Subject: New 3.5-inch hard drive for our storage servers

We run racks of storage servers for data centres and need a 3.5-inch enterprise hard drive for bulk storage, 3,000,000 a year. Each drive should hold at least 9 TB. Recording technology we can license stores about 0.72 TB on each side of the largest disk that this form takes. It must turn at 7,200 rpm, like the drives beside it in our arrays, with an average seek of 10 ms or less.

It has to fit our present trays, so SFF-8301 applies: 101.6 mm wide (±0.25), at most 147 long and 26.1 high. Threads are 6-32 UNC. Four bottom holes lie 95.25 x 76.2 apart, the first pair 41.28 from the connector end. Three holes a side lie 28.5, 70.1 and 130.1 from that end, 6.35 from the mounting face. Hole positions hold to ±0.25. Mass is at most 750 g.

The backplane takes the 22-contact SATA plug of SFF-8323, 20.68 off centre and 3.5 from the mounting face, and has two guide posts. Technicians push drives in and pull them out with the rack running; plugging takes up to 50 N. The backplane gives 12 V and 5 V, and a working drive may draw 8 W.

Drives run day and night for five years at 5 to 60 °C, without service. Switched off, they must survive a 250 g knock, and a 2 ms half-sine twist of 20,000 rad/s².

The maker builds precision electromechanical assemblies in volume. Its clean-room line has few hands, so everything in the clean chamber must go in from one open side. Its presses can't pierce a hole narrower than the sheet is thick.

The designer's answer:

## What the brief fixes

The outline, holes and plug are standard, so the work lies inside 26 mm of height. At 0.72 TB a side, 9 TB needs 13 sides, hence seven disks. The 8 W limit, 7,200 rpm and five years without service decide the gas and the closure. The knock and twist decide the disk clamp and the parking.

## Seven disks in 26 mm

| Question | Chosen | Alternative | Why it loses |
|---|---|---|---|
| Disks | 7 | 6 | 12 x 0.72 = 8.6 TB |
| | | 8 | at this pitch the stack ends at 20.8 mm, past the chamber floor at 19.9; a floor 2.4 deeper breaks through the 22.0 deck under the board |
| Gas | helium | air | 5.0 W of drag against 2.0 W |
| Closure | gasket, then welded cover | gasket alone | helium seeps through rubber over five years |
| Head rest | ramp outside the disks | landing zone on the disks | a knock would beat the heads on the disks |
| Board | outside, connector half only | full length | the motor boss, at 25.5, stands 0.4 above the board's outer face |

The drag treats each disk as free in laminar flow: 0.5ρω³R⁵ x 3.87/√Re gives 0.71 W a disk in air and 0.28 W in helium. With 0.5 W for the preamplifier and 3.5 W for board and coil, air would need 9 W before bearing loss.

Heights from the cover side are: outer cover 0 to 0.3, inner cover 0.5 to 1.5, disks 3.2 to 18.4, board 23.9 to 25.1, screw heads to 25.7 and mounting face 26.0. Disks are 95 mm across and 0.8 thick at a pitch of 2.4. They run in a 96 mm shroud, which leaves 2.8 mm of wall at the casting's parting line.

## Holding and turning the pack

The motor sits inside the hub, so it needs only a well 1.7 mm deeper than the chamber floor. The fluid bearing has a fixed shaft, pressed into the base and screwed to the cover, so both ends are held. The press is 0.010 to 0.015 mm. At 60 °C the aluminium gains (21.8 − 10.3) x 10⁻⁶ x 5 x 40 = 0.002 on the steel, so the fit stays tight, with 0.008 left for the shaft's own tolerance. The bore is blind, with 1.7 mm of metal behind it.

A spring clamp presses the pack with an estimated 1,300 N. Disks and spacers weigh 121 g, so they slip at 2 x 0.17 x 1,300 / (0.121 x 9.81) = about 370 g.

## Moving and parking the heads

Eight arms carry 14 heads at 51 mm from a pivot that stands 57.7 from the spindle. A 35° swing takes them from a disk radius of 20.0 to 50.5, which is 3 mm outside the disks.

The coil has 190 turns and two 10.5 mm active legs at a radius of 21 mm. At an assumed 0.7 T it gives 190 x 0.7 x 2 x 0.0105 x 0.021 = 0.059 N·m/A. With 1.2 A and an estimated inertia of 50 g·cm², a third of the data stroke takes about 7 ms, or 8 with settling. In the coil's 8 ohm that current costs 11.5 W. Non-stop seeks, each followed by half a turn (4.2 ms), average 11.5 x 7 / 12.2 = 6.6 W, which breaks the 3.5 W budget.

Each yoke carries one pole's flux through its middle: 0.7 T x 160 mm² / (18.2 x 3.0 mm²) = 2.05 T. That is about saturation, so the yokes have a lobe there; a plain 14 mm band would need 2.7 T.

Small latch magnets pull a steel keeper with at least an estimated 26 N·mm. The actuator is to be balanced within 2 g·mm, so 250 g turns it with only 5 N·mm. The twist gives it 1.6 mJ; leaving the ramp takes an estimated 2.8 mJ.

## Keeping the helium

A rubber gasket, squeezed from 1.35 to 1.0 mm at the screws, holds the gas during test. Afterwards a 0.3 mm aluminium cover is laser-welded to the base with 1.0 mm of overlap. Head signals leave through a soldered glass-to-metal feedthrough, and the four motor leads through potted holes. Threads in the base are blind.

## Plugging under power

Eleven of the 22 contacts reach 0.5 mm further, so ground and precharge make first and break last. Funnelled pockets take the guide posts. Two screws fix the plug's ears to the casting. The ear nearer the tongues takes about 37 of the 50 N, through a wall 1.0 mm thick behind a guide pocket, so plugging needs a test.

## Materials and processes at three million a year

Dedicated tools pay throughout; machining is kept for seats, bores, threads and thin slots, and for the hub and spacers.

| Pieces | Material | Process | What it asks of the shape |
|---|---|---|---|
| Base | aluminium A380 | die-cast, e-coated, milled, tapped, nickel-plated for soldering | draft, 0.4 of stock on seats |
| Comb | aluminium A380 | die-cast, bored, slit | slots open to the saw |
| Inner cover, end protectors, bobbin, suspensions | stainless 304 | stamped | one thickness each |
| Outer cover, foil seals | aluminium | blanked | flat, round corners |
| Disk clamp | stainless 420 | formed soft, then hardened | holes pierced after forming |
| Hub, disk spacers; bearing spacer | stainless 430; aluminium 6061 | turned; disk spacers also ground | hub's disk seat and bore cut in one chucking |
| Yokes | steel DC01 | blanked, nickel-plated | the base yoke's 2.1 lug holes are drilled, since the sheet is 3.0 |
| Posts; pivot shaft | stainless 430; 304 | cold-headed; shaft also ground | no undercut in the posts |
| Coil holder, connector, flex bracket | PPS-GF40 | moulded, the first two round inserts | steel shuts off on inserts |
| Ramp | acetal | moulded, disk slots milled | lips of 0.2 to 0.45 beside the disks are too thin to fill |
| Gasket; crash stops | fluororubber | moulded; cut from tube | room to bulge |
| Contacts | phosphor bronze, gilt | progressive die | bends across the strip |
| Board | FR4, six layers | laminated, reflowed | all parts on the inner face |
| Foam, filter, label | foam, felt, PET | steel-rule die | wide webs |

Disks, heads with their gimbals, bearings, magnets, latch keeper, windings, chips, flex cables and socket, feedthrough, adsorber, ramp bush, dowel, solder pins and screws are bought.

## Order of assembly

1. Fit dowel, feedthrough, stator and motor flex; pot the leads.
2. Press in the spindle, stick a foil seal over its seat from outside, and screw down the base yoke.
3. Stack disks and spacers, and clamp them.
4. Slide the ramp over the disks' edge. Lower the head stack beside it and swing it on.
5. Add posts, stops, cover yoke, flex end and filter.
6. Screw on the inner cover, fill with helium and seal its openings.
7. Write servo tracks, test, weld the outer cover and add the end protectors.
8. Fit foam and board from outside.

## Check against the brief

| Target | Verdict |
|---|---|
| Envelope | met at nominal size: 101.6 x 146.7 x 26.0 |
| Mounting holes | spacings met; distances from the plug's front 0.1 short, and 0.1 of screw play leaves 0.05 of the 0.25, so a jig must set the plug |
| SATA plug, live swapping | plug met: 20.68 off centre, 3.5 from the mounting face, 22 contacts at 1.27, long ones 0.5 ahead; inrush current to be tested |
| 50 N plugging | to be tested; 37 N passes through a 1.0 mm wall |
| 9 TB | met: 14 x 0.72 = 10.1 TB |
| 7,200 rpm | to be tested; the bearing is rated for it |
| Seek 10 ms | to be tested; estimate 8 |
| 8 W | missed in non-stop seeking: 2.0 + 0.5 + 6.6 = 9.1 before board and bearing, against a budget of 7; seeking at 0.8 A instead would average 3.2 W and take 9.6 ms, which leaves 2.3 of the 8 W for board and bearing; to be tested |
| 750 g | met: 650 g |
| 250 g knock | open: pack slips at about 370 g, but disk rims strike the ramp at about 160 g; to be tested once that is mended |
| Twist | to be tested; 1.6 mJ against 2.8 |
| 5 to 60 °C | spindle fit met; whole drive to be tested |
| Five years | to be tested, by leak rate above all |
| One open side, pierced holes | met, but the cover yoke's 3.0 hole in 3.0 sheet has no margin |

The weak spots are mine to watch. Die-cast aluminium is porous, so the base needs impregnation, a step the maker must add. Coating, adhesive and casting scatter could use nearly all of the 0.3 mm left in length; weld bead and milling share 0.1 in height. The yokes work at saturation, so 0.7 T needs measuring. Disk rims have only 0.15 mm a side in the ramp's slots. Taken as a strip, a disk bends by 5,300 Pa x 0.032⁴ / (8 x 3.0 N·m) = 0.23 mm at 250 g, so the slots must widen or the rims need a stop of their own.

design.py (build123d, millimetres) builds the pieces and their assembly, and ends with product, the parts list, where each made piece names the folder of its shop programs. Its other words: bodies: what moves as one, the first standing still; joins: how the copies of a body hold; joints: a tree, each at 0 in the pose drawn; stops: copies that meet at the end of a range; cables: drawn only; order: each copy with the way it comes from, and how far; show: about six seconds of the product at work; bends: pressed aside as the other moves; part_of: the larger machine; in_place: wound, tied or threaded where it sits; yearly: how many are made in a year; spec: the ratings, loads, sizes and flows of such a product; turn: leaves its place by turning; tools: tool points with their payload; tolerances: datums, sizes and fits that matter, by piece. Part 1 of 2:

FILE: design.py
"""Helium-filled 3.5-inch hard drive with seven disks. It lies on its cover: board up, connector toward +y."""
from functools import cache
from math import asin, cos, degrees, radians, sin, tan

from build123d import *


def polar(radius, angle, centre=(0, 0)):
    return centre[0] + radius * cos(radians(angle)), centre[1] + radius * sin(radians(angle))


def turned_to(at, angle):
    """A place in a frame that is turned about the actuator's pivot."""
    return polar(at[1], angle + 90, polar(at[0], angle, PIVOT))


def mirrored(right):
    return right + [(-x, y) for x, y in right[::-1]]


def stepped(start, *steps):
    """A shaft's profile from (diameter, z of its end) steps, with a lead-in at each end."""
    points = [(d / 2, z) for (d, end), begin in zip(steps, [start, *[z for _, z in steps]]) for z in (begin, end)]
    (r0, z0), (r1, z1) = points[0], points[-1]
    return [(r0 - 0.1, z0), (r0, z0 + 0.25), *points[1:-1], (r1, z1 - 0.5), (r1 - 0.2, z1)]


# Envelope and mounting holes of SFF-8301, which allows a height of 26.1 at most
WIDTH, LENGTH, HEIGHT = 101.6, 147, 26
END, SIDES = LENGTH / 2, (-1, 1)
BOTTOM_HOLES = [(side * 95.25 / 2, END - 41.28 - y) for side in SIDES for y in (0, 76.2)]
SIDE_HOLES_Y, SIDE_HOLES_Z = [END - 28.5 - y for y in (0, 41.6, 101.6)], HEIGHT - 6.35
UNC6, M2, M25, M3 = (3.505, 0.794, 2.7), (2, 0.4, 1.6), (2.5, 0.45, 2.05), (3, 0.5, 2.5)  # diameter, pitch, tap drill
BOTTOM_THREAD, SIDE_THREAD, MOUTH_D, M2_LENGTH = 5, 5.4, 4.2, 3.8

# Base, outside. Its levels, as heights over the cover
BASE_LENGTH, CORNER_R, DRAFT, CORE_DRAFT, STOCK = 146.6, 3, 1.5, 4, 0.4
PARTING, END_SHELF, SHELF, TIE_Z, DECK, FAR_DECK, RECESS_Z, LOW_RAIL, MOTOR_Z = 10, 10.8, 15, 21, 22, 23.6, 24.3, 25.3, 25.5
DECK_X, DECK_END, POCKET_Y, FAR_POCKET_Y, DRUM_R = 44.1, 64.9, 0.9, -50.5, 50.5
STEP_Y, FLEX_SLOPE_Y, POCKET_STEP = (-20.4, -17.4), (-1.4, 3.4), (40.5, -1.7)
RAIL_X, RAIL_Y = 47.7, (-65, -60.5, -4.2, 51.4, 57)
SHELF_OUTLINE = [(WIDTH, -LENGTH), (WIDTH, RAIL_Y[4]), (34, RAIL_Y[4]), (34, LENGTH)]  # right half
MOTOR_BOSS_R, SEAL_AT, SEAL_D, SEAL_RECESS_D = 20.4, (0, -24.5), 13.8, 15.6
FLEX_RECESS = [(-9.8, -21), (9.8, -21), (9.8, -11), (9, -10.2), (9, 5), (-14.6, 5), (-14.6, -1.6), (-9, -7), (-9, -10.2), (-9.8, -11)]
FLEX_SLOPE = [(-15.6, 6), (-15.6, -2), (-10, -7.5), (10, -7.5), (10, -4.5), (-1.6, 3.4), (-1.6, 6)]
DATUMS, DATUM_D, DATUM_HOLE = [(side * 35.4, -10.8) for side in SIDES], 5.4, (3, 1.2)
SIDE_PADS, SIDE_PAD_W = [*[(side, y, 23.2) for side in SIDES for y in SIDE_HOLES_Y], (-1, 60, 2)], 7
SIDE_RIB_X, SIDE_RIB_Z = 49.2, 23
LEFT_POCKET = [(-47.8, -70.8), (-34.5, -70.8), (-43, -61), (-47.8, -61)]
LEFT_WELL = [(-45.6, -68.6), (-39, -68.6), (-45.6, -62.4)]
RIGHT_POCKET, POCKET_Z, POCKET_STEP_Z = [(17, -71), (47.4, -71), (47.4, -50.8), (17, -50.8)], 8.3, 11.5
LEFT_BLOCK, LEFT_KNOB, RIGHT_KNOB, SEAM = (-45.5, -60), (-25, -65.2), (38.5, -60), [(19, -10.6), (27, -2.5)]
RAIL_LEDGE, RAIL_LEDGE_L, TIE_X, MOUNT_BOSS_D, SEAT_BOSS_D, PIN_BOSS_D = (49.3, -22.8), 42, 46.5, 6.4, 5, 3.4
TIES = [*[(side, BOTTOM_HOLES[0][1], 8.6) for side in SIDES], (1, 12.3, 7.4)]  # side, y, width
GRIDS = [(-44.6, -23.3, 10, 1, 2.1, 2.1), (-44.6, -27.2, 10, 2, 2.1, 2.1), (-44.6, -33.1, 10, 2, 2.1, 2.1),
         (23.2, -34.3, 6, 2, 1.35, 1.7), (23.2, -39, 6, 3, 1.35, 1.7)]  # corner, columns, rows, pitches
TALLIES, DATE_WHEEL, RIB_W, RIB_H = [(37.5, -36.1), (37.5, -41.6)], (28.1, -29.1), 0.4, 0.2
EJECTOR_MARKS = [((-30.6, 0.8), DECK, 4.2), ((0, -60), FAR_DECK, 6)]
CONTROLLER_AT, CACHE_AT, CHIP_RECESS = (-4, 42.5), (-24.6, 43.5), 0.3

# Base, inside, and covers
LIP_Z, LAND, END_LEDGE, LEDGE, FLOOR, WELL_Z = 0.3, 2.5, 8.4, 12.5, 19.9, 21.6
LIP_X, LIP_Y, LIP_R = 49.5, 72, 2.2
SPINDLE, PIVOT, SHROUD_R, WELL_R = (0, -22.5), (-14, 33.5), 48, 16.5
LEDGE_OUTLINE, BAY_OUTLINE = [(WIDTH, 3), (WIDTH, 54), (42, 54), (31, 65), (31, END)], [(42, 3.6), (42, 52), (31, 62.6)]  # right halves
BYPASS_R, BYPASS_ANGLE, BYPASS_Z, FILTER_SLOT, SCREW_PAD_Z = (50.5, 55), 227, 12.8, (6.2, 3), 19.3
SIDE_SCREWS_Y, SIDE_CORES, CORNER_CORE = (16, 26), [(16, 9), (24.4, 6.6)], (45.6, -47)  # side cores: y, length
COVER_SCREWS = [(side * 45.3, y) for side, middle in zip(SIDES, SIDE_SCREWS_Y) for y in (-67.8, middle, 67.8)]
COVER_T, COVER_Z, DIMPLE_D, DIMPLE_H, FILL_HOLE, FOIL_T = 1, 0.5, 4.6, 1, (5, 40), 0.1
GASKET_W, GASKET_T, GASKET_TAPER, M2_CLEAR = 1, 1.35, 12, 2.2
PROTECTOR, PROTECTOR_X, ADSORBER_AT = (76, 4, 0.15), -4, (26, 58)
FEED_AT, FEED_PLATE, FEED_WINDOW, FEED_SEAT_Z = (17, 50.3), (22, 10, 1.2), (16, 6.4), 20.3
BRACKET_SPAN, BRACKET_Z, BRACKET_T, SOCKET_T = 30, 16, 2, 1.7
BRACKET_SCREWS = [(FEED_AT[0] + side * BRACKET_SPAN / 2, FEED_AT[1]) for side in SIDES]

# Spindle and disks
DISKS, DISK_D, DISK_BORE, DISK_T, DISK_PITCH, PACK_Z = 7, 95, 25, 0.8, 2.4, 3.2
DISK_Z = [PACK_Z + i * DISK_PITCH for i in range(DISKS)]
PACK_END = DISK_Z[-1] + DISK_T
PACK_MID = (PACK_Z + PACK_END) / 2
PRESS, FOOT_PRESS, DOWEL_PRESS, GLUE, SEAT_GLUE, OIL = 0.03, 0.015, 0.01, 0.04, 0.02, 0.005
JOURNAL_D, FOOT_D, FOOT_END, THRUST_D, THRUST_Z, TAPER_SEAL = 5, 5, 21.6, 8, (10.4, 11.6), (0.15, 1.1)
SLEEVE_D, SLEEVE_Z, SLEEVE_FLANGE_D = 10, (2.8, 13.4), 11.4
HUB_D, HUB_Z, HUB_BORE, HUB_ROOF, FLANGE_D, HUB_LEAD, SPACER_BORE = 24.96, (3.25, 20.6), 22, 12.6, 31, 0.15, 25.05
CLAMP_T, CLAMP_Z, CLAMP_R, CLAMP_SCREWS, CLAMP_BORE, CLAMP_THREAD, CLAMP_DISH = 1, 2.8, 8.3, 6, SLEEVE_D + 0.1, 4.5, 1.8
BEAD_R, BEAD_W, CLAMP_FLAT_R, CLAMP_CREST = (DISK_BORE + FLANGE_D) / 4, 0.6, 10.6, (12.3, 2.3)
HUB_FACE = [*[(r, CLAMP_Z + CLAMP_T + (BEAD_R - r) * tan(radians(CLAMP_DISH))) for r in ((SLEEVE_D + SEAT_GLUE) / 2, 10.9)], (12, HUB_Z[0])]
CLAMP_HOLES = [polar(CLAMP_R, 360 / CLAMP_SCREWS * i) for i in range(CLAMP_SCREWS)]
COLLAR_D, COLLAR_Z, STATOR_D, STATOR_Z, STATOR_TEETH, ROTOR_Z = 10, 15.6, 19, (14.3, 20.3), 9, 14
SPINDLE_PROFILE = stepped(LAND, (JOURNAL_D - OIL, THRUST_Z[0]), (THRUST_D, THRUST_Z[1]), (JOURNAL_D - OIL, SLEEVE_Z[1] + 0.3), (THRUST_D, COLLAR_Z), (FOOT_D + FOOT_PRESS, FOOT_END))
LEAD_HOLES, LEAD_HOLE_D = [(-7.1, -17.2), (-2.9, -13.8), (2.9, -13.8), (7.1, -17.2)], 1.2

# Actuator, parked on its ramp
PARK, SWING, MERGE_ANGLE = -21, 35, 11.3
HEAD_R, SWAGE_R, SWAGE_D, ARM_T, ARM_TIP_R = 51, 37, 2, 0.6, 2.5
SLOT_W = DISK_PITCH - ARM_T
COMB_Z, COMB_H = PACK_Z + DISK_T / 2 - SLOT_W / 2 - ARM_T, DISKS * DISK_PITCH + ARM_T
COMB_R, SLOT_ROOT_R, SLOT_ANGLE, CHIP_X, CHIP_FACE, ARM_HOLES = 8, 8.5, 63, -2, 8.6, [(14, 6), (23, 4)]
DOVETAIL, BALANCE_RIB = [(-6, 1.5), (-10.5, 3.2), (-10.5, -3.2), (-6, -1.5)], (2.8, polar(8.3, -120))
BEARING_BORE, BEARING_D, BEARING_W, RACE_D, BEARING_Z = 5, 11, 5, 6.9, (2.8, 10.4)
PIVOT_SEAT_Z, PIVOT_STUD_L, PIVOT_NECK, PIVOT_MOUTH_D, PIVOT_SLOT, SHOULDER_D = 16.2, 4.5, (2.5, 1), 4, 0.8, 9.8
SHOULDER_Z = BEARING_Z[1] + BEARING_W
PIVOT_PROFILE = stepped(LAND, (BEARING_BORE - SEAT_GLUE, SHOULDER_Z), (RACE_D, PIVOT_SEAT_Z), (PIVOT_NECK[0], PIVOT_SEAT_Z + PIVOT_NECK[1]), (M3[0], PIVOT_SEAT_Z + PIVOT_STUD_L))
BEARING_SPACER = (BEARING_D - 0.1, BEARING_D - 2, BEARING_Z[1] - BEARING_Z[0] - BEARING_W)
BEAM_T, BEAM_W, BEAM_R, BEAM_SLOPE, SWAGE_H = 0.102, 4.4, 1, 0.43, 0.2  # foil of 0.004 inch
HINGE_Y, HINGE_W, HEAD_Y, TAB_Y, TAB_L, TAB_JOG = (ARM_TIP_R, 7), 0.3, HEAD_R - SWAGE_R, 14.7, 1.8, (0.6, 0.14)
SPRING_Y, BEAM_NOSE, LOAD_DIMPLE_R, LOAD_DIMPLE_H = sum(HINGE_Y) / 2, (0.7, HEAD_Y + 0.4), 0.25, 0.05
FLEXURE_T, FLEXURE_W, FLEXURE_Y, OUTRIGGER_W, TONGUE_W = 0.04, 1.6, (HINGE_Y[1], 11.5, 13.3, 15.2), 0.2, 0.8
BEAM_GAP = (SLOT_W - DISK_T) / 2 - BEAM_T
BEAM_END_Z = BEAM_T / 2 - (TAB_Y - SPRING_Y) * tan(radians(BEAM_SLOPE))
BEAM_PATH = [(-BEAM_W / 2, BEAM_T / 2), (SPRING_Y, BEAM_T / 2), (TAB_Y, BEAM_END_Z), *[(TAB_Y + y, BEAM_END_Z + TAB_JOG[1]) for y in (TAB_JOG[0], TAB_L)]]
TAIL_PATH = [(HEAD_R - 0.4, 0.2, 0.55), (SWAGE_R + 5, 2.4, 0.7), (SWAGE_R, ARM_TIP_R + 0.3, 1), (CHIP_X + 2.5, CHIP_FACE + 0.1, 1)]  # from head to preamplifier; height over the disk's middle
COIL_R, COIL_ANGLE, COIL_W, COIL_T, HOLDER_RIM, BOBBIN_T, BOBBIN_GAP = (13.4, 28.3), 20, 3.2, 2.2, 1.4, 0.9, 0.1
ROOT_X, ROOT_W, ROOT_RISE, GROOVE_X = (COIL_W / 2 - COIL_R[0], -8.2), 12, 1.9, DOVETAIL[1][0] + 1
COIL_Z = PACK_MID - COIL_T / 2
COMB_PARTING, COMB_FOOT = COIL_Z - COMB_Z, 6
MAGNET_R, MAGNET_ANGLE, MAGNET_T, YOKE_T, YOKE_W, YOKE_HOLE = (16, 26.5), 41, 3, 3, 14, 3
POST_R, POST_D, POST_BORE, POST_L, STOP_D, SPIGOT_D, SPIGOT_L = 20, 6, 2.8, 9, 8, 4, 1.5
POST_ANGLE = SWING / 2 + COIL_ANGLE + degrees(asin((COIL_W / 2 + HOLDER_RIM + STOP_D / 2) / POST_R))
MOTOR_ANGLE, EAR, EAR_R, LOBE_AT, LOBE_R = PARK + 180 - SWING / 2, (36, -18), 5, 22.4, 9.3
LUG_R, LUG_HOLE, LUGS = 3.5, 2.1, [polar(23.5, side * 73.5) for side in SIDES]
LATCH_R, LATCH_D, KEEPER_ANGLE, KEEPER_D, LATCH_LEAD = 29.7, 4, -25, 2.5, 1  # the keeper runs outside the main magnets' field; the latch magnets lie just past its rest
KEEPER_AT, LATCH_ANGLE = polar(LATCH_R, 180 + KEEPER_ANGLE), SWING / 2 + KEEPER_ANGLE + LATCH_LEAD
POSTS = [polar(POST_R, MOTOR_ANGLE + side * POST_ANGLE, PIVOT) for side in SIDES]
YOKE_PAD, EAR_AT = polar(23, MOTOR_ANGLE, PIVOT), polar(EAR[0], MOTOR_ANGLE + EAR[1], PIVOT)
LUG_SCREWS = [turned_to(at, MOTOR_ANGLE) for at in LUGS]
POST_Z = PACK_MID - POST_L / 2
POST_PROFILE = stepped(-SPIGOT_L, (SPIGOT_D, 0), (POST_D, POST_L), (SPIGOT_D, POST_L + SPIGOT_L))
YOKE_SEAT_Z, MAGNET_Z = POST_Z + POST_L + YOKE_T, (POST_Z + POST_L - MAGNET_T, POST_Z)
RAMP_ANGLE, RAMP_X, RAMP_HALF, RAMP_SEAT_Z, RAMP_FOOT_T = -22, (52.5, 54.3, 56.3, 62.6), 4.8, 11.6, 2.5
RAMP_WEDGE = [(-RAMP_HALF, 0.75), (-3.5, 1), (3.5, 1), (RAMP_HALF, 0.75)]  # along the tab's way, half height
RAMP_SLOT_Y, RAMP_SLOT_L, RAMP_SLOT_W, LIMITER = -2.2, 6, DISK_T + 0.3, (0.8, 6.4, 1)
BUSH_AT, BUSH_D, BUSH_BORE, FORK_AT, DOWEL_D, DOWEL_L, DOWEL_DEPTH = (59.7, 1.6), 3.2, 2.1, (60, -2.4), 2, 6, 3.6
RAMP_SCREW, RAMP_PIN = turned_to(BUSH_AT, RAMP_ANGLE), turned_to(FORK_AT, RAMP_ANGLE)
FILTER_T, FILTER_H = 2, BYPASS_Z - COVER_Z - COVER_T

BOARD_Z, BOARD_T = 23.9, 1.2
BOARD_TOP, BOARD_EDGE_Y, NOTCH_R = BOARD_Z + BOARD_T, 65.8, 4.6
BAY_LEFT, BAY_RIGHT, BAY_R, HORN_Y = -42.4, 37.5, 2.6, 71.2
BOARD_OUTLINE = [(-46.9, 5.8), (8.2, 5.8), (31.1, -3.6), (40.8, -3.6), (47.6, 6.2), (47.6, 18.6), (46.8, 19.7), (46.8, 54.4),
                 (44.4, 54.4), (44.4, 63.9), (42.7, BOARD_EDGE_Y), (40.8, BOARD_EDGE_Y), (40.8, HORN_Y), (-45.8, HORN_Y),
                 (-45.8, BOARD_EDGE_Y), (-47.6, BOARD_EDGE_Y), (-49.1, 64.3), (-49.1, 56.4), (-46.9, 56.4)]
BOARD_SCREWS = [(-39.8, 9.5), (-15.9, 12.6), (35.7, 0.4), (44.5, 12.3), (23, 39.7), (11.3, 61.2)]
PLUG_SCREWS = [(-41.2, 61.4), (36.4, 61.4)]
SOLDER_PINS, PEGS = [(x, 57.6) for x, _ in PLUG_SCREWS], [(-43.1, 64.8), (38.2, 64.8)]
LOCATING_PINS, LOCATING_D = [(-34.3, 9.8), (41.5, 8.1)], 1.6
TOOLING_HOLES, JUMPER_HOLES = [(-44.2, 20.3), (44.2, 25.6)], [(29, 61.1), (30.3, 61.1)]
BOARD_HOLES = [(BOARD_SCREWS + PLUG_SCREWS, M2_CLEAR), (LOCATING_PINS, 1.8), (PEGS, 1.4), (SOLDER_PINS, 1.1), (TOOLING_HOLES, 2.4), (JUMPER_HOLES, 0.8)]
LABEL_AT, LABEL = (39.9, 44.9), (8.4, 12.8)
FOAM_T, DRIVER_AT, FOAM_WINDOW = 2.8, (17.6, 17), (24, 17)
FOAM_OUTLINE = [(-46.3, 18), (-42, 18), (-40, 13), (-26.5, 13), (-24.5, 18), (-2, 18), (-2, 8), (15.7, 0), (30, 0), (38, 16.8), (46.5, 16.8), (46.5, 27.5),
                (43, 28.5), (43, 36), (47.3, 37), (47.3, 43), (34, 43), (34, 29), (-2, 29), (-2, 23), (-28, 23), (-30, 16.8), (-36.5, 16.8), (-38.5, 23), (-46.3, 23)]

# SATA plug of SFF-8323: 15 power and 7 data contacts on two keyed tongues
PLUG_X, PLUG_Z, PITCH, TONGUE_T, TONGUE_Y, KEY_W, KEY_H = -20.68, HEIGHT - 3.5, 1.27, 1.23, (68.3, 73.2), 1.15, 2.4
PLUG_SPAN, POWER_W, DATA_W, GUIDE_SPAN = 33.39, 20.57, 10.41, 42.73
PINS = [*(f"P{15 - i}" for i in range(15)), *[None] * 4, *(f"S{7 - i}" for i in range(7))]
CONTACT_X = {pin: PLUG_X + (i - 12.5) * PITCH for i, pin in enumerate(PINS) if pin}
LONG_PINS = ["P13", "P12", "P10", "P7", "P6", "P5", "P4", "P3", "S7", "S4", "S1"]
CONTACT_W, CONTACT_T, CONTACT_R, LONG_TIP, SHORT_TIP, JOG_Y, TAIL_Y = 0.84, 0.2, 0.4, 72.8, 72.3, 65.2, 62.6
PLUG_AT, CONTACT_Z = (PLUG_X, TONGUE_Y[0], PLUG_Z), PLUG_Z + TONGUE_T / 2 - CONTACT_T
PLUG_BACK, PLUG_LOW, EAR_Z, PLUG_ENDS, PLUG_BLOCKS = 66, 20.4, 22.3, (-44.7, 39.8), (-39.1, -1.8)
EAR_EDGES, PLUG_PANEL_END = (-38.2, 33.4), 31
LATCH_WALL_Y, LATCH_WALL_Z, PLUG_BAY_END = 72.1, (PLUG_Z - 3.7, PLUG_Z - 2.6), 3.2
GUIDE_FLOOR, GUIDE_END, GUIDE_LEAD, TIP_LEAD, LATCH_LAND = PLUG_Z - 1.3, TONGUE_Y[0] - 2, 1.5, 0.3, 1.2
PLUG_CORES, PLUG_CORE_W = [PLUG_BAY_END + 0.6 + 8.8 * i for i in range(4)], 7.6

# Motor flex and its leaf contacts
FILM_T, TRACE_T, TRACE_W, FLEX_END_Y, PAD_OFFSET = 0.1, 0.05, 1.4, 9.4, 3.5
TRACE_X = [(-12.1 + 2.4 * i, -3.3 + 2.2 * i) for i in range(4)]  # at the board, at the motor
FILM_OUTLINE = [(-13.4, FLEX_END_Y), (-13.4, 2.4), (-6, -5), (-6, -9.6), (-8.6, -12), (-8.6, -15.4), (-5.4, -15.4), (-4.6, -12),
                (4.6, -12), (5.4, -15.4), (8.6, -15.4), (8.6, -12), (6, -9.6), (6, -4.8), (-3.3, 3.8), (-3.3, FLEX_END_Y)]
LEAF_W, LEAF_T, LEAF_R, LEAF_Y, LEAF_DROP = 1.4, 0.2, 0.4, 6.9, BOARD_Z - DECK - FILM_T - TRACE_T
LEAF_FOOT = 7
LEAF_PATH = [(0, LEAF_T / 2), (LEAF_FOOT, LEAF_T / 2), (LEAF_FOOT, 1.35), (0.6, LEAF_DROP - 0.05), (-0.3, LEAF_DROP - 0.4)]

# Machining of the base. Spot faces: place, level. Blind threads and reamed seats: place, level, size, length
OUTER_SEATS = [*[(at, BOARD_Z) for at in BOARD_SCREWS], *[(at, EAR_Z) for at in PLUG_SCREWS], *[(at, MOTOR_Z) for at in DATUMS]]
INNER_SEATS = [*[(at, YOKE_SEAT_Z) for at in (*POSTS, *LUG_SCREWS, YOKE_PAD)], *[(at, BRACKET_Z) for at in BRACKET_SCREWS], (EAR_AT, POST_Z),
               *[(at, RAMP_SEAT_Z) for at in (RAMP_SCREW, RAMP_PIN)]]
OUTER_THREADS = [(BOARD_SCREWS, BOARD_Z, M2, 2.9), (PLUG_SCREWS, EAR_Z, M2, 3.8), (BOTTOM_HOLES, HEIGHT, UNC6, BOTTOM_THREAD)]

INNER_THREADS = [(COVER_SCREWS, LAND, M2, M2_LENGTH), ([RAMP_SCREW], RAMP_SEAT_Z, M2, M2_LENGTH), (BRACKET_SCREWS, BRACKET_Z, M2, M2_LENGTH),
                 (LUG_SCREWS, YOKE_SEAT_Z, M2, 3.6), (POSTS, YOKE_SEAT_Z, M25, 3.7), ([EAR_AT], POST_Z, M25, 3.7), ([PIVOT], PIVOT_SEAT_Z, M3, PIVOT_STUD_L + 0.8)]
REAMED_SEATS = [(SPINDLE, COLLAR_Z, FOOT_D, FOOT_END - COLLAR_Z + 0.4), (RAMP_PIN, RAMP_SEAT_Z, DOWEL_D, DOWEL_DEPTH + 0.2)]
SPOT_D, SHROUD_END, FEED_R, FEED_SEAT = 6, 19.2, 3.05, (FEED_PLATE[0] + 0.1, FEED_PLATE[1] + 0.1)
UP, DOWN = (Align.CENTER, Align.CENTER, Align.MIN), (Align.CENTER, Align.CENTER, Align.MAX)


def rounded(points, radius):
    with BuildSketch() as s:
        Polygon(*points, align=None)
        fillet(s.vertices(), radius)
    return s.sketch


def oblong(width, length, radius, at=(0, 0)):
    with BuildSketch() as s, Locations(at):
        RectangleRounded(width, length, radius)
    return s.sketch


def between(x0, x1, y0, y1, radius=0.2):
    return oblong(x1 - x0, y1 - y0, radius, ((x0 + x1) / 2, (y0 + y1) / 2))


def circle(radius, at=(0, 0)):
    with BuildSketch() as s, Locations(at):
        Circle(radius)
    return s.sketch


def sector(radii, half_angle, direction=0, at=(0, 0)):
    with BuildSketch() as s:
        Polygon(at, *[polar(2 * radii[1], direction + k * half_angle, at) for k in (-1, 0, 1)], align=None)
        add(circle(radii[1], at), mode=Mode.INTERSECT)
        add(circle(radii[0], at), mode=Mode.SUBTRACT)
    return s.sketch


def pad(outline, root, tip, draft=0, edge=0):
    """An outline drawn from the level of its root to that of its tip, with draft and a rounded edge."""
    with BuildPart() as p:
        with BuildSketch():
            add(outline)
        extrude(amount=abs(tip - root), taper=draft)
        if edge:
            fillet(p.edges().group_by(Axis.Z)[-1], edge)
    return Pos(Z=root) * (p.part if tip > root else p.part.mirror(Plane.XY))


def turned(profile, at=(0, 0)):
    """A profile of (radius, z) points, revolved."""
    with BuildPart() as p:
        with BuildSketch(Plane.XZ):
            Polygon(*profile, align=None)
        revolve(axis=Axis.Z)
    return Pos(*at) * p.part


def boss(at, d, root, tip):
    return turned([(0, root), (d / 2 + abs(tip - root) * tan(radians(CORE_DRAFT)), root), (d / 2, tip), (0, tip)], at)


def flared_boss(at, d, root, tip, draft, foot, edge=0):
    with BuildPart() as p:
        with BuildSketch(Plane.XZ) as s:
            r = d / 2 + (tip - root) * tan(radians(draft))
            Polygon((0, root - 1), (r + foot, root - 1), (r + foot, root), (r, root), (d / 2, tip), (0, tip), align=None)
            fillet(s.vertices().sort_by_distance((r, root, 0))[0], foot)
            if edge:
                fillet(s.vertices().sort_by_distance((d / 2, tip, 0))[0], edge)
        revolve(axis=Axis.Z)
    return Pos(*at) * p.part


def across(profile, half_width):
    """A side profile of (y, z) points, extruded both ways along x."""
    with BuildPart() as p:
        with BuildSketch(Plane.YZ):
            Polygon(*profile, align=None)
        extrude(amount=half_width, both=True)
    return p.part


def strip(path, width, thickness, radius):
    """A strip that is bent along a middle line of (y, z) points."""
    with BuildPart() as p:
        with BuildLine(Plane.YZ) as line:
            FilletPolyline(*path, radius=radius + thickness / 2)
        with BuildSketch(Plane.XZ.offset(-path[0][0])), Locations((0, path[0][1])):
            Rectangle(width, thickness)
        sweep(path=line.line)
    return p.part


def tapped(at, level, size, length, way):
    """A blind thread; its flat-bottomed core hole is 1.5 pitches deeper."""
    d, pitch, core = size
    thread_end, hole_end = level + way * length, level + way * (length + 1.5 * pitch)
    return turned([(0, level), (d / 2, level), (d / 2, thread_end), (core / 2, thread_end), (core / 2, hole_end), (0, hole_end)], at)


def reamed(at, level, d, length):
    """A blind seat; its drilled hole is 0.2 narrower and 0.6 deeper."""
    return tapped(at, level, (d, 0.4, d - 0.2), length, 1)


def ring(outer, inner, height):
    with BuildPart() as p:
        Cylinder(outer / 2, height, align=UP)
        Hole(inner / 2)
    return p.part


def seal_line(inset=0):
    """The gasket's outer edge, which passes inside the cover screws."""
    x, y, corner, notch = LIP_X - 0.2, LIP_Y - 0.2, 13.5, 8
    points = []
    for side, middle in zip(SIDES, SIDE_SCREWS_Y):
        points += [(side * (x - corner), -side * y), (side * x, -side * (y - corner)),
                   *[(side * (x - depth), middle + side * along) for depth, along in ((0, -7), (notch, -2.5), (notch, 2.5), (0, 7))],
                   (side * x, side * (y - corner)), (side * (x - corner), side * y)]
    with BuildSketch() as s:
        add(rounded(points, 3.5))
        if inset:
            offset(amount=-inset)
    return s.sketch


def cast_cavity():
    """The room for disks and actuator, as cast."""
    top = LAND - STOCK
    with BuildSketch() as bypass:
        add(sector((SHROUD_R - 4, BYPASS_R[1]), 13, BYPASS_ANGLE, SPINDLE))
        add(sector((1, BYPASS_R[0]), 6.5, BYPASS_ANGLE, SPINDLE), mode=Mode.SUBTRACT)
        fillet(bypass.vertices(), 1.2)
    with BuildPart() as p:
        add([pad(between(-WIDTH, WIDTH, PIVOT[1], END), top, END_LEDGE, 3), pad(rounded(mirrored(LEDGE_OUTLINE), 1.5), top, LEDGE, 3)])
        add(pad(rounded(mirrored(BAY_OUTLINE), 3), END_LEDGE - 1, FLOOR, 2.5, 1))
        add(pad(seal_line(1.5), top, FLOOR + 1, 2.5), mode=Mode.INTERSECT)
        add(pad(circle(SHROUD_R - 0.1, SPINDLE), top, FLOOR, 2.3, 0.6))
        add(pad(circle(WELL_R, SPINDLE), FLOOR, WELL_Z, 8, 0.8))
        add([pad(bypass.sketch, top, BYPASS_Z, 3), *[pad(circle(2, (side * CORNER_CORE[0], CORNER_CORE[1])), top, LEDGE, 3) for side in SIDES]])
        add(pad(Pos(*SPINDLE) * Rot(Z=BYPASS_ANGLE) * oblong(*FILTER_SLOT, 0.8, (sum(BYPASS_R) / 2, 0)), top, BYPASS_Z, 3))
        add(pad(oblong(2 * (LIP_X - STOCK), 2 * (LIP_Y - STOCK), LIP_R), -1, top))
        add([boss(at, SEAT_BOSS_D, FLOOR + 1, z - STOCK) for at, z in INNER_SEATS], mode=Mode.SUBTRACT)
        add([boss(at, SEAT_BOSS_D, FLOOR + 1, SCREW_PAD_Z) for at in BOARD_SCREWS], mode=Mode.SUBTRACT)
        add(boss(PIVOT, 8, FLOOR + 1, PIVOT_SEAT_Z - STOCK), mode=Mode.SUBTRACT)
        add(boss(SPINDLE, COLLAR_D + STOCK, WELL_Z + 1, COLLAR_Z - STOCK), mode=Mode.SUBTRACT)
    return p.part


def cast_grids():
    """The raised grids and the wheel in which the foundry punches its dates."""
    with BuildSketch() as s:
        for x, y, columns, rows, dx, dy in GRIDS:
            with Locations((x + columns * dx / 2, y - rows * dy / 2)):
                Rectangle(columns * dx + RIB_W, rows * dy + RIB_W)
                with GridLocations(dx, dy, columns, rows):
                    Rectangle(dx - RIB_W, dy - RIB_W, mode=Mode.SUBTRACT)
        with Locations(*TALLIES):
            Rectangle(8.8, RIB_W)
            with GridLocations(1.8, 0, 4, 1):
                Rectangle(RIB_W, 3.6)
        with Locations(DATE_WHEEL):
            for radius in (3.3, 1.6):
                Circle(radius + RIB_W / 2)
                Circle(radius - RIB_W / 2, mode=Mode.SUBTRACT)
            with PolarLocations(3, 12):
                Rectangle(2.7, RIB_W)
    return pad(s.sketch, FAR_DECK, FAR_DECK + RIB_H)


@cache
def make_casting():
    """The base as it leaves the die."""
    outline, top, rail_out = oblong(WIDTH, BASE_LENGTH, CORNER_R), HEIGHT + STOCK, WIDTH / 2 + 3
    deck = mirrored([(rail_out, STEP_Y[0] - 4), (rail_out, POCKET_Y), (DECK_X, POCKET_Y), (DECK_X, DECK_END)])
    ribs = [pad(oblong(8, 10, 2.6, (side * SIDE_RIB_X, y)), POCKET_Z - 1, SIDE_RIB_Z, 8) for side in SIDES for y in SIDE_HOLES_Y]
    with BuildSketch() as drum:
        add([circle(DRUM_R, SPINDLE), oblong(130, 90, 8, (0, FAR_POCKET_Y + 45))])
        fillet(drum.vertices().filter_by_position(Axis.X, -45, 45), 2)
    with BuildSketch() as seam:
        SlotCenterPoint(Vector(SEAM[0]).add(SEAM[1]) / 2, SEAM[1], RIB_W)
    with BuildPart() as far_deck:
        add(pad(drum.sketch, SHELF - 1, FAR_DECK, 4.5, 3.5))
        add(across([(-END, PARTING), (STEP_Y[1], PARTING), (STEP_Y[1], DECK), (STEP_Y[0], FAR_DECK), (STEP_Y[0] - 1, top), (-END, top)], rail_out), mode=Mode.INTERSECT)
    with BuildPart() as rails:
        add([pad(oblong(8, LENGTH, 1, (side * (RAIL_X + 4), 0)), SHELF - 1, top, CORE_DRAFT) for side in SIDES])
        add(across([(RAIL_Y[0], SHELF - 1), (RAIL_Y[4] - 0.5, SHELF - 1), (RAIL_Y[3] + 1.5, DECK), (RAIL_Y[3], top), (RAIL_Y[2], top),
                    (RAIL_Y[2] - 0.6, LOW_RAIL), (RAIL_Y[1], LOW_RAIL), (RAIL_Y[0], SHELF)], rail_out), mode=Mode.INTERSECT)
    with BuildPart() as slope:
        add(pad(rounded(FLEX_SLOPE, 1), DECK - 0.5, RECESS_Z, 15))
        add(across([(-10, FLOOR), (FLEX_SLOPE_Y[1], FLOOR), (FLEX_SLOPE_Y[1], DECK), (FLEX_SLOPE_Y[0], RECESS_Z), (-10, RECESS_Z)], 20), mode=Mode.INTERSECT)
    with BuildPart() as right_pocket:
        add(pad(rounded(RIGHT_POCKET, 2.5), SHELF, POCKET_Z, 8, 1))
        add([boss(SPINDLE, 2 * DRUM_R, 0, SHELF), *ribs], mode=Mode.SUBTRACT)
        add(pad(circle(2.8, RIGHT_KNOB), POCKET_Z - 1, POCKET_STEP_Z, 5, 0.5), mode=Mode.SUBTRACT)
    with BuildPart() as p:
        # shelf, decks, rails, and ribs that lengthen the side threads
        add([pad(outline, PARTING, END_SHELF, DRAFT, 0.5), pad(outline & rounded(mirrored(SHELF_OUTLINE), 2), PARTING, SHELF, DRAFT, 0.6)])
        add(pad(rounded(deck, 3.5), END_SHELF, DECK, CORE_DRAFT, 1))
        add([pad(oblong(24, 30, 5.5, (side * (POCKET_STEP[0] + 12), POCKET_STEP[1] + 15)), DECK, DECK - 0.4, 30) for side in SIDES], mode=Mode.SUBTRACT)
        add([far_deck.part, rails.part, *ribs])
        # ledges along the rails, mounting bosses, and ties to the bosses that stand in the side pockets
        add([pad(oblong(6, RAIL_LEDGE_L, 1.5, at), DECK - 1, RECESS_Z, 12, 0.5) for at in mirrored([RAIL_LEDGE])])
        add([pad(oblong(9, width, 1, (side * TIE_X, y)), SHELF, TIE_Z, CORE_DRAFT) for side, y, width in TIES])
        add([boss(at, MOUNT_BOSS_D, SHELF, top) for at in BOTTOM_HOLES])
        # walls, drafted both ways from the parting, and the pads round the side holes
        add(pad(outline, PARTING, top + 1, DRAFT), mode=Mode.INTERSECT)
        add(pad(outline, PARTING, LIP_Z - STOCK, DRAFT))
        add([pad(oblong(3, SIDE_PAD_W, 0.6, (side * (WIDTH / 2 - 0.8), y)), PARTING, z, DRAFT) for side, y, z in SIDE_PADS])
        # motor boss, with the recess for flex and foil seal
        add([flared_boss(SPINDLE, 2 * MOTOR_BOSS_R, DECK, MOTOR_Z, 32, 1, 2), slope.part])
        add([pad(rounded(FLEX_RECESS, 0.9), MOTOR_Z + 0.1, RECESS_Z, 20), pad(circle(SEAL_RECESS_D / 2 + 0.5, SEAL_AT), MOTOR_Z + 0.1, RECESS_Z, 30)], mode=Mode.SUBTRACT)
        # cored corners at the far end
        add([pad(rounded(LEFT_POCKET, 1.6), SHELF, POCKET_STEP_Z, 10, 0.6), pad(rounded(LEFT_WELL, 1), POCKET_STEP_Z + 0.1, POCKET_Z, 8), right_pocket.part], mode=Mode.SUBTRACT)
        add([pad(oblong(8.6, 4.8, 1.4, LEFT_BLOCK), POCKET_STEP_Z - 0.5, SHELF + 2.5, 8, 0.6), pad(circle(4, LEFT_KNOB), SHELF - 1, SHELF + 3, 8, 1.2)])
        add([pad(oblong(3.5, length, 1.5, (side * (DECK_X + RAIL_X) / 2, y)), SHELF, POCKET_Z, 3) for side, (y, length) in zip(SIDES, SIDE_CORES)], mode=Mode.SUBTRACT)
        add([pad(oblong(width, 15.6, 1, at), DECK, DECK - CHIP_RECESS, 15) for at, width in ((CONTROLLER_AT, 15.6), (CACHE_AT, 10.6))], mode=Mode.SUBTRACT)
        # seats for the board and the fixtures, and metal over the blind holes for yokes and pivot
        add([*[boss(at, SEAT_BOSS_D, END_SHELF, z + STOCK) for at, z in OUTER_SEATS if at not in DATUMS],
             *[boss(at, PIN_BOSS_D, SHELF, BOARD_TOP + 0.2) for at in LOCATING_PINS],
             *[flared_boss(at, DATUM_D, DECK, MOTOR_Z + STOCK, 5, 1) for at in DATUMS],
             *[boss(at, SEAT_BOSS_D, DECK - 1, FAR_DECK) for at in (*POSTS, *LUG_SCREWS)],
             boss(PIVOT, SEAT_BOSS_D + 1, DECK - 1, FAR_DECK), boss(EAR_AT, SEAT_BOSS_D + 2, PARTING, SHELF)])
        add([cast_cavity(), *[pad(circle(d / 2, at), z, z - 0.1) for at, z, d in EJECTOR_MARKS]], mode=Mode.SUBTRACT)
        add([cast_grids(), pad(seam.sketch, DECK, DECK + RIB_H)])
    return p.part


def make_base():
    d, depth = DATUM_HOLE
    mouth = turned([(0, 0), (MOUTH_D / 2, 0), (0, -MOUTH_D / 2)])
    side_hole = mouth + tapped((0, 0), 0, UNC6, SIDE_THREAD, -1)
    outer = [*[pad(circle(SPOT_D / 2, at), z, z + 1) for at, z in OUTER_SEATS],
             *[Pos(*at, BOARD_Z) * ring(LOCATING_D + 6, LOCATING_D, 2) for at in LOCATING_PINS],
             *[turned([(0, MOTOR_Z), (d / 2, MOTOR_Z), (d / 2, MOTOR_Z - depth), (0, MOTOR_Z - depth - 0.3 * d)], at) for at in DATUMS],
             *[tapped(at, z, size, length, -1) for places, z, size, length in OUTER_THREADS for at in places],
             *[pad(circle(LEAD_HOLE_D / 2, at), FLOOR, HEIGHT) for at in LEAD_HOLES],
             *[Pos(*at, HEIGHT) * mouth for at in BOTTOM_HOLES],
             *[Location((side * WIDTH / 2, y, SIDE_HOLES_Z), (0, side * 90, 0)) * side_hole for side in SIDES for y in SIDE_HOLES_Y]]
    inner = [pad(oblong(2 * LIP_X, 2 * LIP_Y, LIP_R), 0, LAND), Pos(*SPINDLE) * ring(2 * SHROUD_R, SHROUD_R, SHROUD_END),
             *[pad(circle(SPOT_D / 2, at), z, z - 1) for at, z in INNER_SEATS],
             pad(circle(SPOT_D, PIVOT), PIVOT_SEAT_Z, LEDGE), Pos(*PIVOT, PIVOT_SEAT_Z) * Cone(PIVOT_MOUTH_D / 2, 0, PIVOT_MOUTH_D / 2, align=UP),
             turned([(0, LEDGE), (COLLAR_D, LEDGE), (COLLAR_D, STATOR_Z[1]), (COLLAR_D / 2, STATOR_Z[1]), (COLLAR_D / 2, COLLAR_Z), (0, COLLAR_Z)], SPINDLE),
             *[reamed(*seat) for seat in REAMED_SEATS],
             pad(oblong(*FEED_SEAT, FEED_R, FEED_AT), FEED_SEAT_Z, FLOOR - 1), pad(oblong(*FEED_WINDOW, FEED_R, FEED_AT), FLOOR, DECK + 1),
             *[tapped(at, z, size, length, 1) for places, z, size, length in INNER_THREADS for at in places]]
    with BuildPart() as p:
        add(make_casting())
        add(pad(oblong(WIDTH, LENGTH, 1), LIP_Z, HEIGHT), mode=Mode.INTERSECT)
        add(outer + inner, mode=Mode.SUBTRACT)
    return p.part


def make_inner_cover():  # the gasket bows it by 0.14 between the screws, and it lies 0.2 under the weld lip
    places, flat = [*COVER_SCREWS, SPINDLE, PIVOT], DIMPLE_D / 2
    with BuildPart() as p:
        add(pad(oblong(2 * LIP_X - 0.3, 2 * LIP_Y - 0.3, LIP_R), 0, COVER_T))
        add([turned([(0, COVER_T), (flat + DIMPLE_H, COVER_T), (flat, COVER_T + DIMPLE_H), (0, COVER_T + DIMPLE_H)], at) for at in places])
        add([turned([(0, 0), (flat + DIMPLE_H, 0), (flat, DIMPLE_H), (0, DIMPLE_H)], at) for at in places], mode=Mode.SUBTRACT)
        with Locations(*places, FILL_HOLE):
            Hole(M2_CLEAR / 2)
    return p.part


def make_outer_cover():
    return pad(oblong(2 * LIP_X + 2, 2 * LIP_Y + 2, CORNER_R), 0, LIP_Z)


def make_gasket():  # a narrow ridge of 45 Shore A, squeezed by 26% at the screws and 16% between them
    with BuildPart() as p:
        add(pad(seal_line(), 0, GASKET_T, GASKET_TAPER))
        add(pad(seal_line(GASKET_W), 0, GASKET_T, -GASKET_TAPER), mode=Mode.SUBTRACT)
    return p.part


def make_protector():  # it lies low on the drafted wall, so that the drive keeps its standard length
    return pad(oblong(*PROTECTOR[:2], 1), 0, PROTECTOR[2])


def make_foil_seal():
    return pad(circle(SEAL_D / 2), 0, FOIL_T)


def make_label():
    return pad(oblong(*LABEL, 1), 0, FOIL_T)


def make_filter():
    half, lean = FILTER_SLOT[0] / 2, FILTER_H * tan(radians(3))
    return pad(rounded([(-half + lean - 0.1, 0), (half - lean + 0.1, 0), (half + 0.1, FILTER_H), (-half - 0.1, FILTER_H)], 0.5), 0, FILTER_T)


def make_adsorber():
    return pad(oblong(20, 12, 2), 0, 5, edge=1)


def make_feedthrough():
    with BuildPart() as p:
        add(pad(oblong(*FEED_PLATE[:2], 3), 0, -FEED_PLATE[2]))
        add(pad(oblong(14, 4, 0.5), 0, BRACKET_Z + SOCKET_T - FEED_SEAT_Z))
        add(pad(oblong(FEED_WINDOW[0] - 1, FEED_WINDOW[1] - 1, 2.5), 0, BOARD_Z - FEED_SEAT_Z))
    return p.part


def make_flex_socket():
    return pad(oblong(18, 7, 1), 0, SOCKET_T)


def make_flex_bracket():
    with BuildPart() as p:
        add(pad(oblong(BRACKET_SPAN + 7, 10, 3), 0, -BRACKET_T, 1))
        add(pad(oblong(14, 1.6, 0.5, (-3, -4)), -BRACKET_T, -BRACKET_T - 5, 1))
        with GridLocations(BRACKET_SPAN, 0, 2, 1):
            Hole(M2_CLEAR / 2)
    return p.part


def shaft(profile):
    """A fixed shaft, tapped for its cover screw."""
    with BuildPart() as p:
        add(turned([(0, LAND), *profile, (0, profile[-1][1])]))
        add(tapped((0, 0), LAND, M2, M2_LENGTH, 1), mode=Mode.SUBTRACT)
    return p.part

def make_spindle_shaft():
    return shaft(SPINDLE_PROFILE)


def make_sleeve():  # the herringbone grooves, the return channel and the oil are not drawn
    """The turning half of the fluid bearing. A taper at each end holds the oil in, and its reserve."""
    (top, end), bore, (flare, length) = SLEEVE_Z, JOURNAL_D / 2, TAPER_SEAL
    room, (z0, z1) = THRUST_D / 2 + 0.1, (THRUST_Z[0] - OIL, THRUST_Z[1] + OIL)
    return turned([(bore + flare, top), (SLEEVE_D / 2, top), (SLEEVE_D / 2, HUB_ROOF), (SLEEVE_FLANGE_D / 2, HUB_ROOF), (SLEEVE_FLANGE_D / 2, end),
                   (bore + flare, end), (bore, end - length), (bore, z1), (room, z1), (room, z0), (bore, z0), (bore, top + length)])


def make_hub():  # it seats on the sleeve's flange; its face is the cone on which the tightened clamp lies
    with BuildPart() as p:
        add(turned([*HUB_FACE, (HUB_D / 2 - HUB_LEAD, HUB_Z[0]), (HUB_D / 2, HUB_Z[0] + HUB_LEAD), (HUB_D / 2, PACK_END), (FLANGE_D / 2, PACK_END),
                    (FLANGE_D / 2, HUB_Z[1]), (HUB_BORE / 2, HUB_Z[1]), (HUB_BORE / 2, HUB_ROOF), (HUB_FACE[0][0], HUB_ROOF)]))
        add([tapped(at, HUB_Z[0], M2, CLAMP_THREAD, 1) for at in CLAMP_HOLES], mode=Mode.SUBTRACT)
    return p.part


def make_rotor_magnet():
    return ring(HUB_BORE - GLUE, STATOR_D + 0.6, HUB_Z[1] - ROTOR_Z)


def make_stator():
    height = STATOR_Z[1] - STATOR_Z[0]
    with BuildPart() as p:
        add(ring(COLLAR_D + 2.4, COLLAR_D + GLUE, height))
        add([pad(sector((STATOR_D / 2 - 0.8, STATOR_D / 2), 16, 360 / STATOR_TEETH * i), 0, height) for i in range(STATOR_TEETH)])
        with Locations((0, 0, height / 2)), PolarLocations(7.45, STATOR_TEETH):
            Box(2.9, 3.6, height + 2)
    return p.part


def make_disk():
    return ring(DISK_D, DISK_BORE, DISK_T)


def make_disk_spacer():
    return ring(FLANGE_D, SPACER_BORE, DISK_PITCH - DISK_T)


def clamp_dish(rim_r):
    """A sunk middle for the screws, a crest over the hub's rim, and a bead over the middle of the spacers."""
    middle, bead = CLAMP_Z + CLAMP_T / 2, PACK_Z - CLAMP_T / 2
    with BuildPart() as p:
        with BuildSketch(Plane.XZ):
            with BuildLine():
                FilletPolyline((0, middle), (CLAMP_FLAT_R, middle), CLAMP_CREST, *[(BEAD_R + side * BEAD_W / 2, bead) for side in SIDES],
                               (rim_r, bead - (rim_r - BEAD_R - BEAD_W / 2) / 5), radius=2 * CLAMP_T)
            trace(line_width=CLAMP_T)
        revolve(axis=Axis.Z)
    return p.part


def make_disk_clamp():  # drawn free; its screws dish it by 0.18 until it seats on the hub
    """A spring that presses the stack with about 1300 N."""
    with BuildPart() as p:
        add(clamp_dish(FLANGE_D / 2 + 1))
        Cylinder(FLANGE_D / 2, PACK_MID, align=UP, mode=Mode.INTERSECT)
        Hole(CLAMP_BORE / 2)
        with PolarLocations(CLAMP_R, CLAMP_SCREWS):
            Hole(M2_CLEAR / 2)
    return p.part


def both_ways(outline, draft):
    """An outline of the comb's casting, drafted from its parting."""
    return [pad(outline, COMB_PARTING, z, draft) for z in (-STOCK, COMB_H + COMB_FOOT)]


def comb_block():
    lean = degrees(asin((COMB_R - ARM_TIP_R) / SWAGE_R))
    with BuildSketch() as s:
        add([circle(COMB_R), circle(ARM_TIP_R, (SWAGE_R, 0))])
        Polygon(polar(COMB_R, lean - 90), polar(ARM_TIP_R, lean - 90, (SWAGE_R, 0)), polar(ARM_TIP_R, 90 - lean, (SWAGE_R, 0)), polar(COMB_R, 90 - lean), align=None)
    with BuildPart() as p:
        for outline in (s.sketch, rounded(DOVETAIL, 0.6), circle(*BALANCE_RIB), between(CHIP_X - 3, CHIP_X + 3, 0, CHIP_FACE + STOCK + 0.2, 0.6)):
            add(both_ways(outline, 1.2))
    return p.part


def comb_casting():
    """The comb as it leaves the die, with a foot to hold it by."""
    with BuildPart() as p:
        add(comb_block())
        for x, d in [(0, SHOULDER_D - 1.6), *ARM_HOLES]:
            add(both_ways(circle(d / 2, (x, 0)), -2.5), mode=Mode.SUBTRACT)
    return p.part


def comb_faces():
    """The room within the comb's milled ends and chip face."""
    return pad(between(-HEAD_R, HEAD_R, -HEAD_R, CHIP_FACE), 0, COMB_H)


def dovetail_groove():
    """A saw cut across the dovetail's back, which the coil holder fills."""
    return pad(between(-HEAD_R, GROOVE_X, -COMB_R, COMB_R), (COMB_H - SLOT_W) / 2, (COMB_H + SLOT_W) / 2)


def make_comb():  # the shoulder in its bore sets the heads' height
    with BuildPart() as p:
        add(comb_casting())
        add(comb_faces(), mode=Mode.INTERSECT)
        for x, d in ((0, SHOULDER_D), (SWAGE_R, SWAGE_D)):
            with Locations((x, 0)):
                Hole(d / 2)
        Cylinder((BEARING_D + SEAT_GLUE) / 2, SHOULDER_Z - COMB_Z, align=UP, mode=Mode.SUBTRACT)
        slot = sector((SLOT_ROOT_R, HEAD_R), SLOT_ANGLE)
        add([pad(slot, ARM_T + i * DISK_PITCH, (i + 1) * DISK_PITCH) for i in range(DISKS)], mode=Mode.SUBTRACT)
        add(dovetail_groove(), mode=Mode.SUBTRACT)
    return p.part


def coil_line(outward):
    """The middle line of the winding, offset."""
    with BuildSketch() as s:
        add(sector((1, COIL_R[1]), COIL_ANGLE, 180))
        split(bisect_by=Plane.YZ.offset(-COIL_R[0]), keep=Keep.BOTTOM)
        fillet(s.vertices(), 2.5)
        offset(amount=outward)
    return s.sketch


def make_voice_coil():
    with BuildPart() as p:
        add(pad(coil_line(COIL_W / 2), 0, COIL_T))
        add(pad(coil_line(-COIL_W / 2), 0, COIL_T), mode=Mode.SUBTRACT)
    return p.part


def make_coil_bobbin():  # not magnetic; its weight balances the arms
    return pad(coil_line(-COIL_W / 2 - BOBBIN_GAP), 0, BOBBIN_T)


def make_coil_holder():  # its root is raised on both faces, inside the magnets' arc, and keyed into the dovetail's groove
    with BuildPart() as p:
        with BuildSketch():
            add([coil_line(COIL_W / 2 + HOLDER_RIM), between(-COIL_R[0] - 0.8, ROOT_X[1], -ROOT_W / 2, ROOT_W / 2, 1), circle(KEEPER_D / 2 + 1, KEEPER_AT)])
            add([coil_line(COIL_W / 2), circle((KEEPER_D + GLUE) / 2, KEEPER_AT)], mode=Mode.SUBTRACT)
        extrude(amount=COIL_T)
        add([pad(between(*ROOT_X, -ROOT_W / 2, ROOT_W / 2, 1), z, z + side * ROOT_RISE, 1) for side, z in zip(SIDES, (0, COIL_T))])
        add(Pos(Z=-COMB_PARTING) * (comb_block() - dovetail_groove()), mode=Mode.SUBTRACT)
    return p.part


def make_pivot_shaft():  # screwed into the base by its slot, so that the head stack comes out again for rework
    with BuildPart() as p:
        add(shaft(PIVOT_PROFILE))
        with Locations((0, 0, LAND)):
            Box(RACE_D, PIVOT_SLOT, PIVOT_SLOT, align=UP, mode=Mode.SUBTRACT)
    return p.part


def make_inner_ring():
    return ring(RACE_D, BEARING_BORE, BEARING_W)


def make_outer_ring():
    return ring(BEARING_D, RACE_D + 0.1, BEARING_W)


def make_bearing_spacer():
    return ring(*BEARING_SPACER)


def beam_outline():
    return mirrored([(BEAM_W / 2, -BEAM_W / 2), (BEAM_W / 2, HINGE_Y[0]), BEAM_NOSE, (0.3, TAB_Y - 0.25), (0.3, TAB_Y + TAB_L)])


def hinge_window():
    """It leaves two slender legs, which are the spring."""
    taper = (BEAM_W / 2 - BEAM_NOSE[0]) / (BEAM_NOSE[1] - HINGE_Y[0])
    return rounded(mirrored([(BEAM_W / 2 - HINGE_W - taper * (y - HINGE_Y[0]), y) for y in HINGE_Y]), 0.3)


def under_beam(y):
    return (SPRING_Y - y) * tan(radians(BEAM_SLOPE))


def make_suspension():
    """A spring of 25 N/m, whose dimple loads the head with 30 mN, and a level tab that rides up the ramp."""
    with BuildPart() as p:
        add(strip(BEAM_PATH, BEAM_W + 1, BEAM_T, BEAM_R))
        add(pad(rounded(beam_outline(), 0.2), -1, 1), mode=Mode.INTERSECT)
        add(pad(hinge_window(), -1, 1), mode=Mode.SUBTRACT)
        Cylinder((SWAGE_D + PRESS) / 2, BEAM_T + SWAGE_H, align=UP)
        Hole((SWAGE_D + PRESS - BEAM_T) / 2)
        for lift, mode in ((0, Mode.ADD), (BEAM_T, Mode.SUBTRACT)):
            with Locations((0, HEAD_Y, under_beam(HEAD_Y) - LOAD_DIMPLE_H + LOAD_DIMPLE_R + lift)):
                Sphere(LOAD_DIMPLE_R, arc_size2=-25, align=None, mode=mode)
    return p.part


def make_flexure():
    """The gimbal: two outriggers carry a tongue on which the head pitches and rolls about the dimple. Its nose rides over the ramp's limiter."""
    root, weld, level, nose = FLEXURE_Y
    line = [(root, under_beam(root)), (weld, under_beam(weld)), *[(y, under_beam(HEAD_Y) - LOAD_DIMPLE_H) for y in (level, nose)]]
    inner = FLEXURE_W / 2 - OUTRIGGER_W
    with BuildPart() as p:
        add(across(line + [(y, z - FLEXURE_T) for y, z in line[::-1]], FLEXURE_W / 2))
        with BuildSketch():
            add(between(-inner, inner, weld, TAB_Y, 0.05))
            add(between(-TONGUE_W / 2, TONGUE_W / 2, level + 0.1, nose, 0.05), mode=Mode.SUBTRACT)
        extrude(amount=-1, mode=Mode.SUBTRACT)
    return p.part


def make_head():
    with BuildPart() as p:
        Box(0.7, 0.85, 0.23, align=DOWN)
    return p.part


def make_preamplifier():
    with BuildPart() as p:
        Box(5, 0.3, COMB_H, align=(Align.CENTER, Align.MIN, Align.CENTER))
        Box(3, 0.9, 5, align=(Align.CENTER, Align.MIN, Align.CENTER))
    return p.part


def yoke_outline(ear):
    """An arc with a lobe, which carries the flux from pole to pole, and the latch magnet; an ear or two lugs take the yoke's own screws."""
    with BuildSketch() as s:
        with BuildLine(mode=Mode.PRIVATE) as middle:
            CenterArc((0, 0), POST_R, -POST_ANGLE, 2 * POST_ANGLE)
        SlotArc(middle.wire(), YOKE_W)
        add(circle(LOBE_R, polar(LOBE_AT, LATCH_ANGLE)))
        if ear:
            with Locations(Rot(Z=EAR[1]) * Pos(EAR[0] - 6, 0)):
                SlotCenterToCenter(12, 2 * EAR_R)
        else:
            add([circle(LUG_R, at) for at in LUGS])
            fillet([v for at in LUGS for v in s.vertices().sort_by_distance(at)[:2]], 2)
        fillet(s.vertices().filter_by(lambda v: v.X > POST_R and Vector(v).length < EAR[0] - 1), 3)
    return s.sketch


def yoke_holes(ear):
    return [(polar(POST_R, side * POST_ANGLE), SPIGOT_D + 0.1) for side in SIDES] + ([(polar(*EAR), YOKE_HOLE)] if ear else [(at, LUG_HOLE) for at in LUGS])


def make_yoke(ear):
    with BuildPart() as p:
        add(pad(yoke_outline(ear), 0, YOKE_T))
        for at, d in yoke_holes(ear):
            with Locations(at):
                Hole(d / 2)
    return p.part


def make_base_yoke():
    return make_yoke(ear=False)


def make_cover_yoke():
    return make_yoke(ear=True)


def make_magnet():
    return pad(sector(MAGNET_R, MAGNET_ANGLE), 0, MAGNET_T)


def make_post():  # a spigot at each end stands in a yoke; a ferritic grade, which returns part of the flux
    return turned([(POST_BORE / 2, -SPIGOT_L), *POST_PROFILE, (POST_BORE / 2, POST_L + SPIGOT_L)])


def make_crash_stop():
    return ring(STOP_D, POST_D, POST_L)
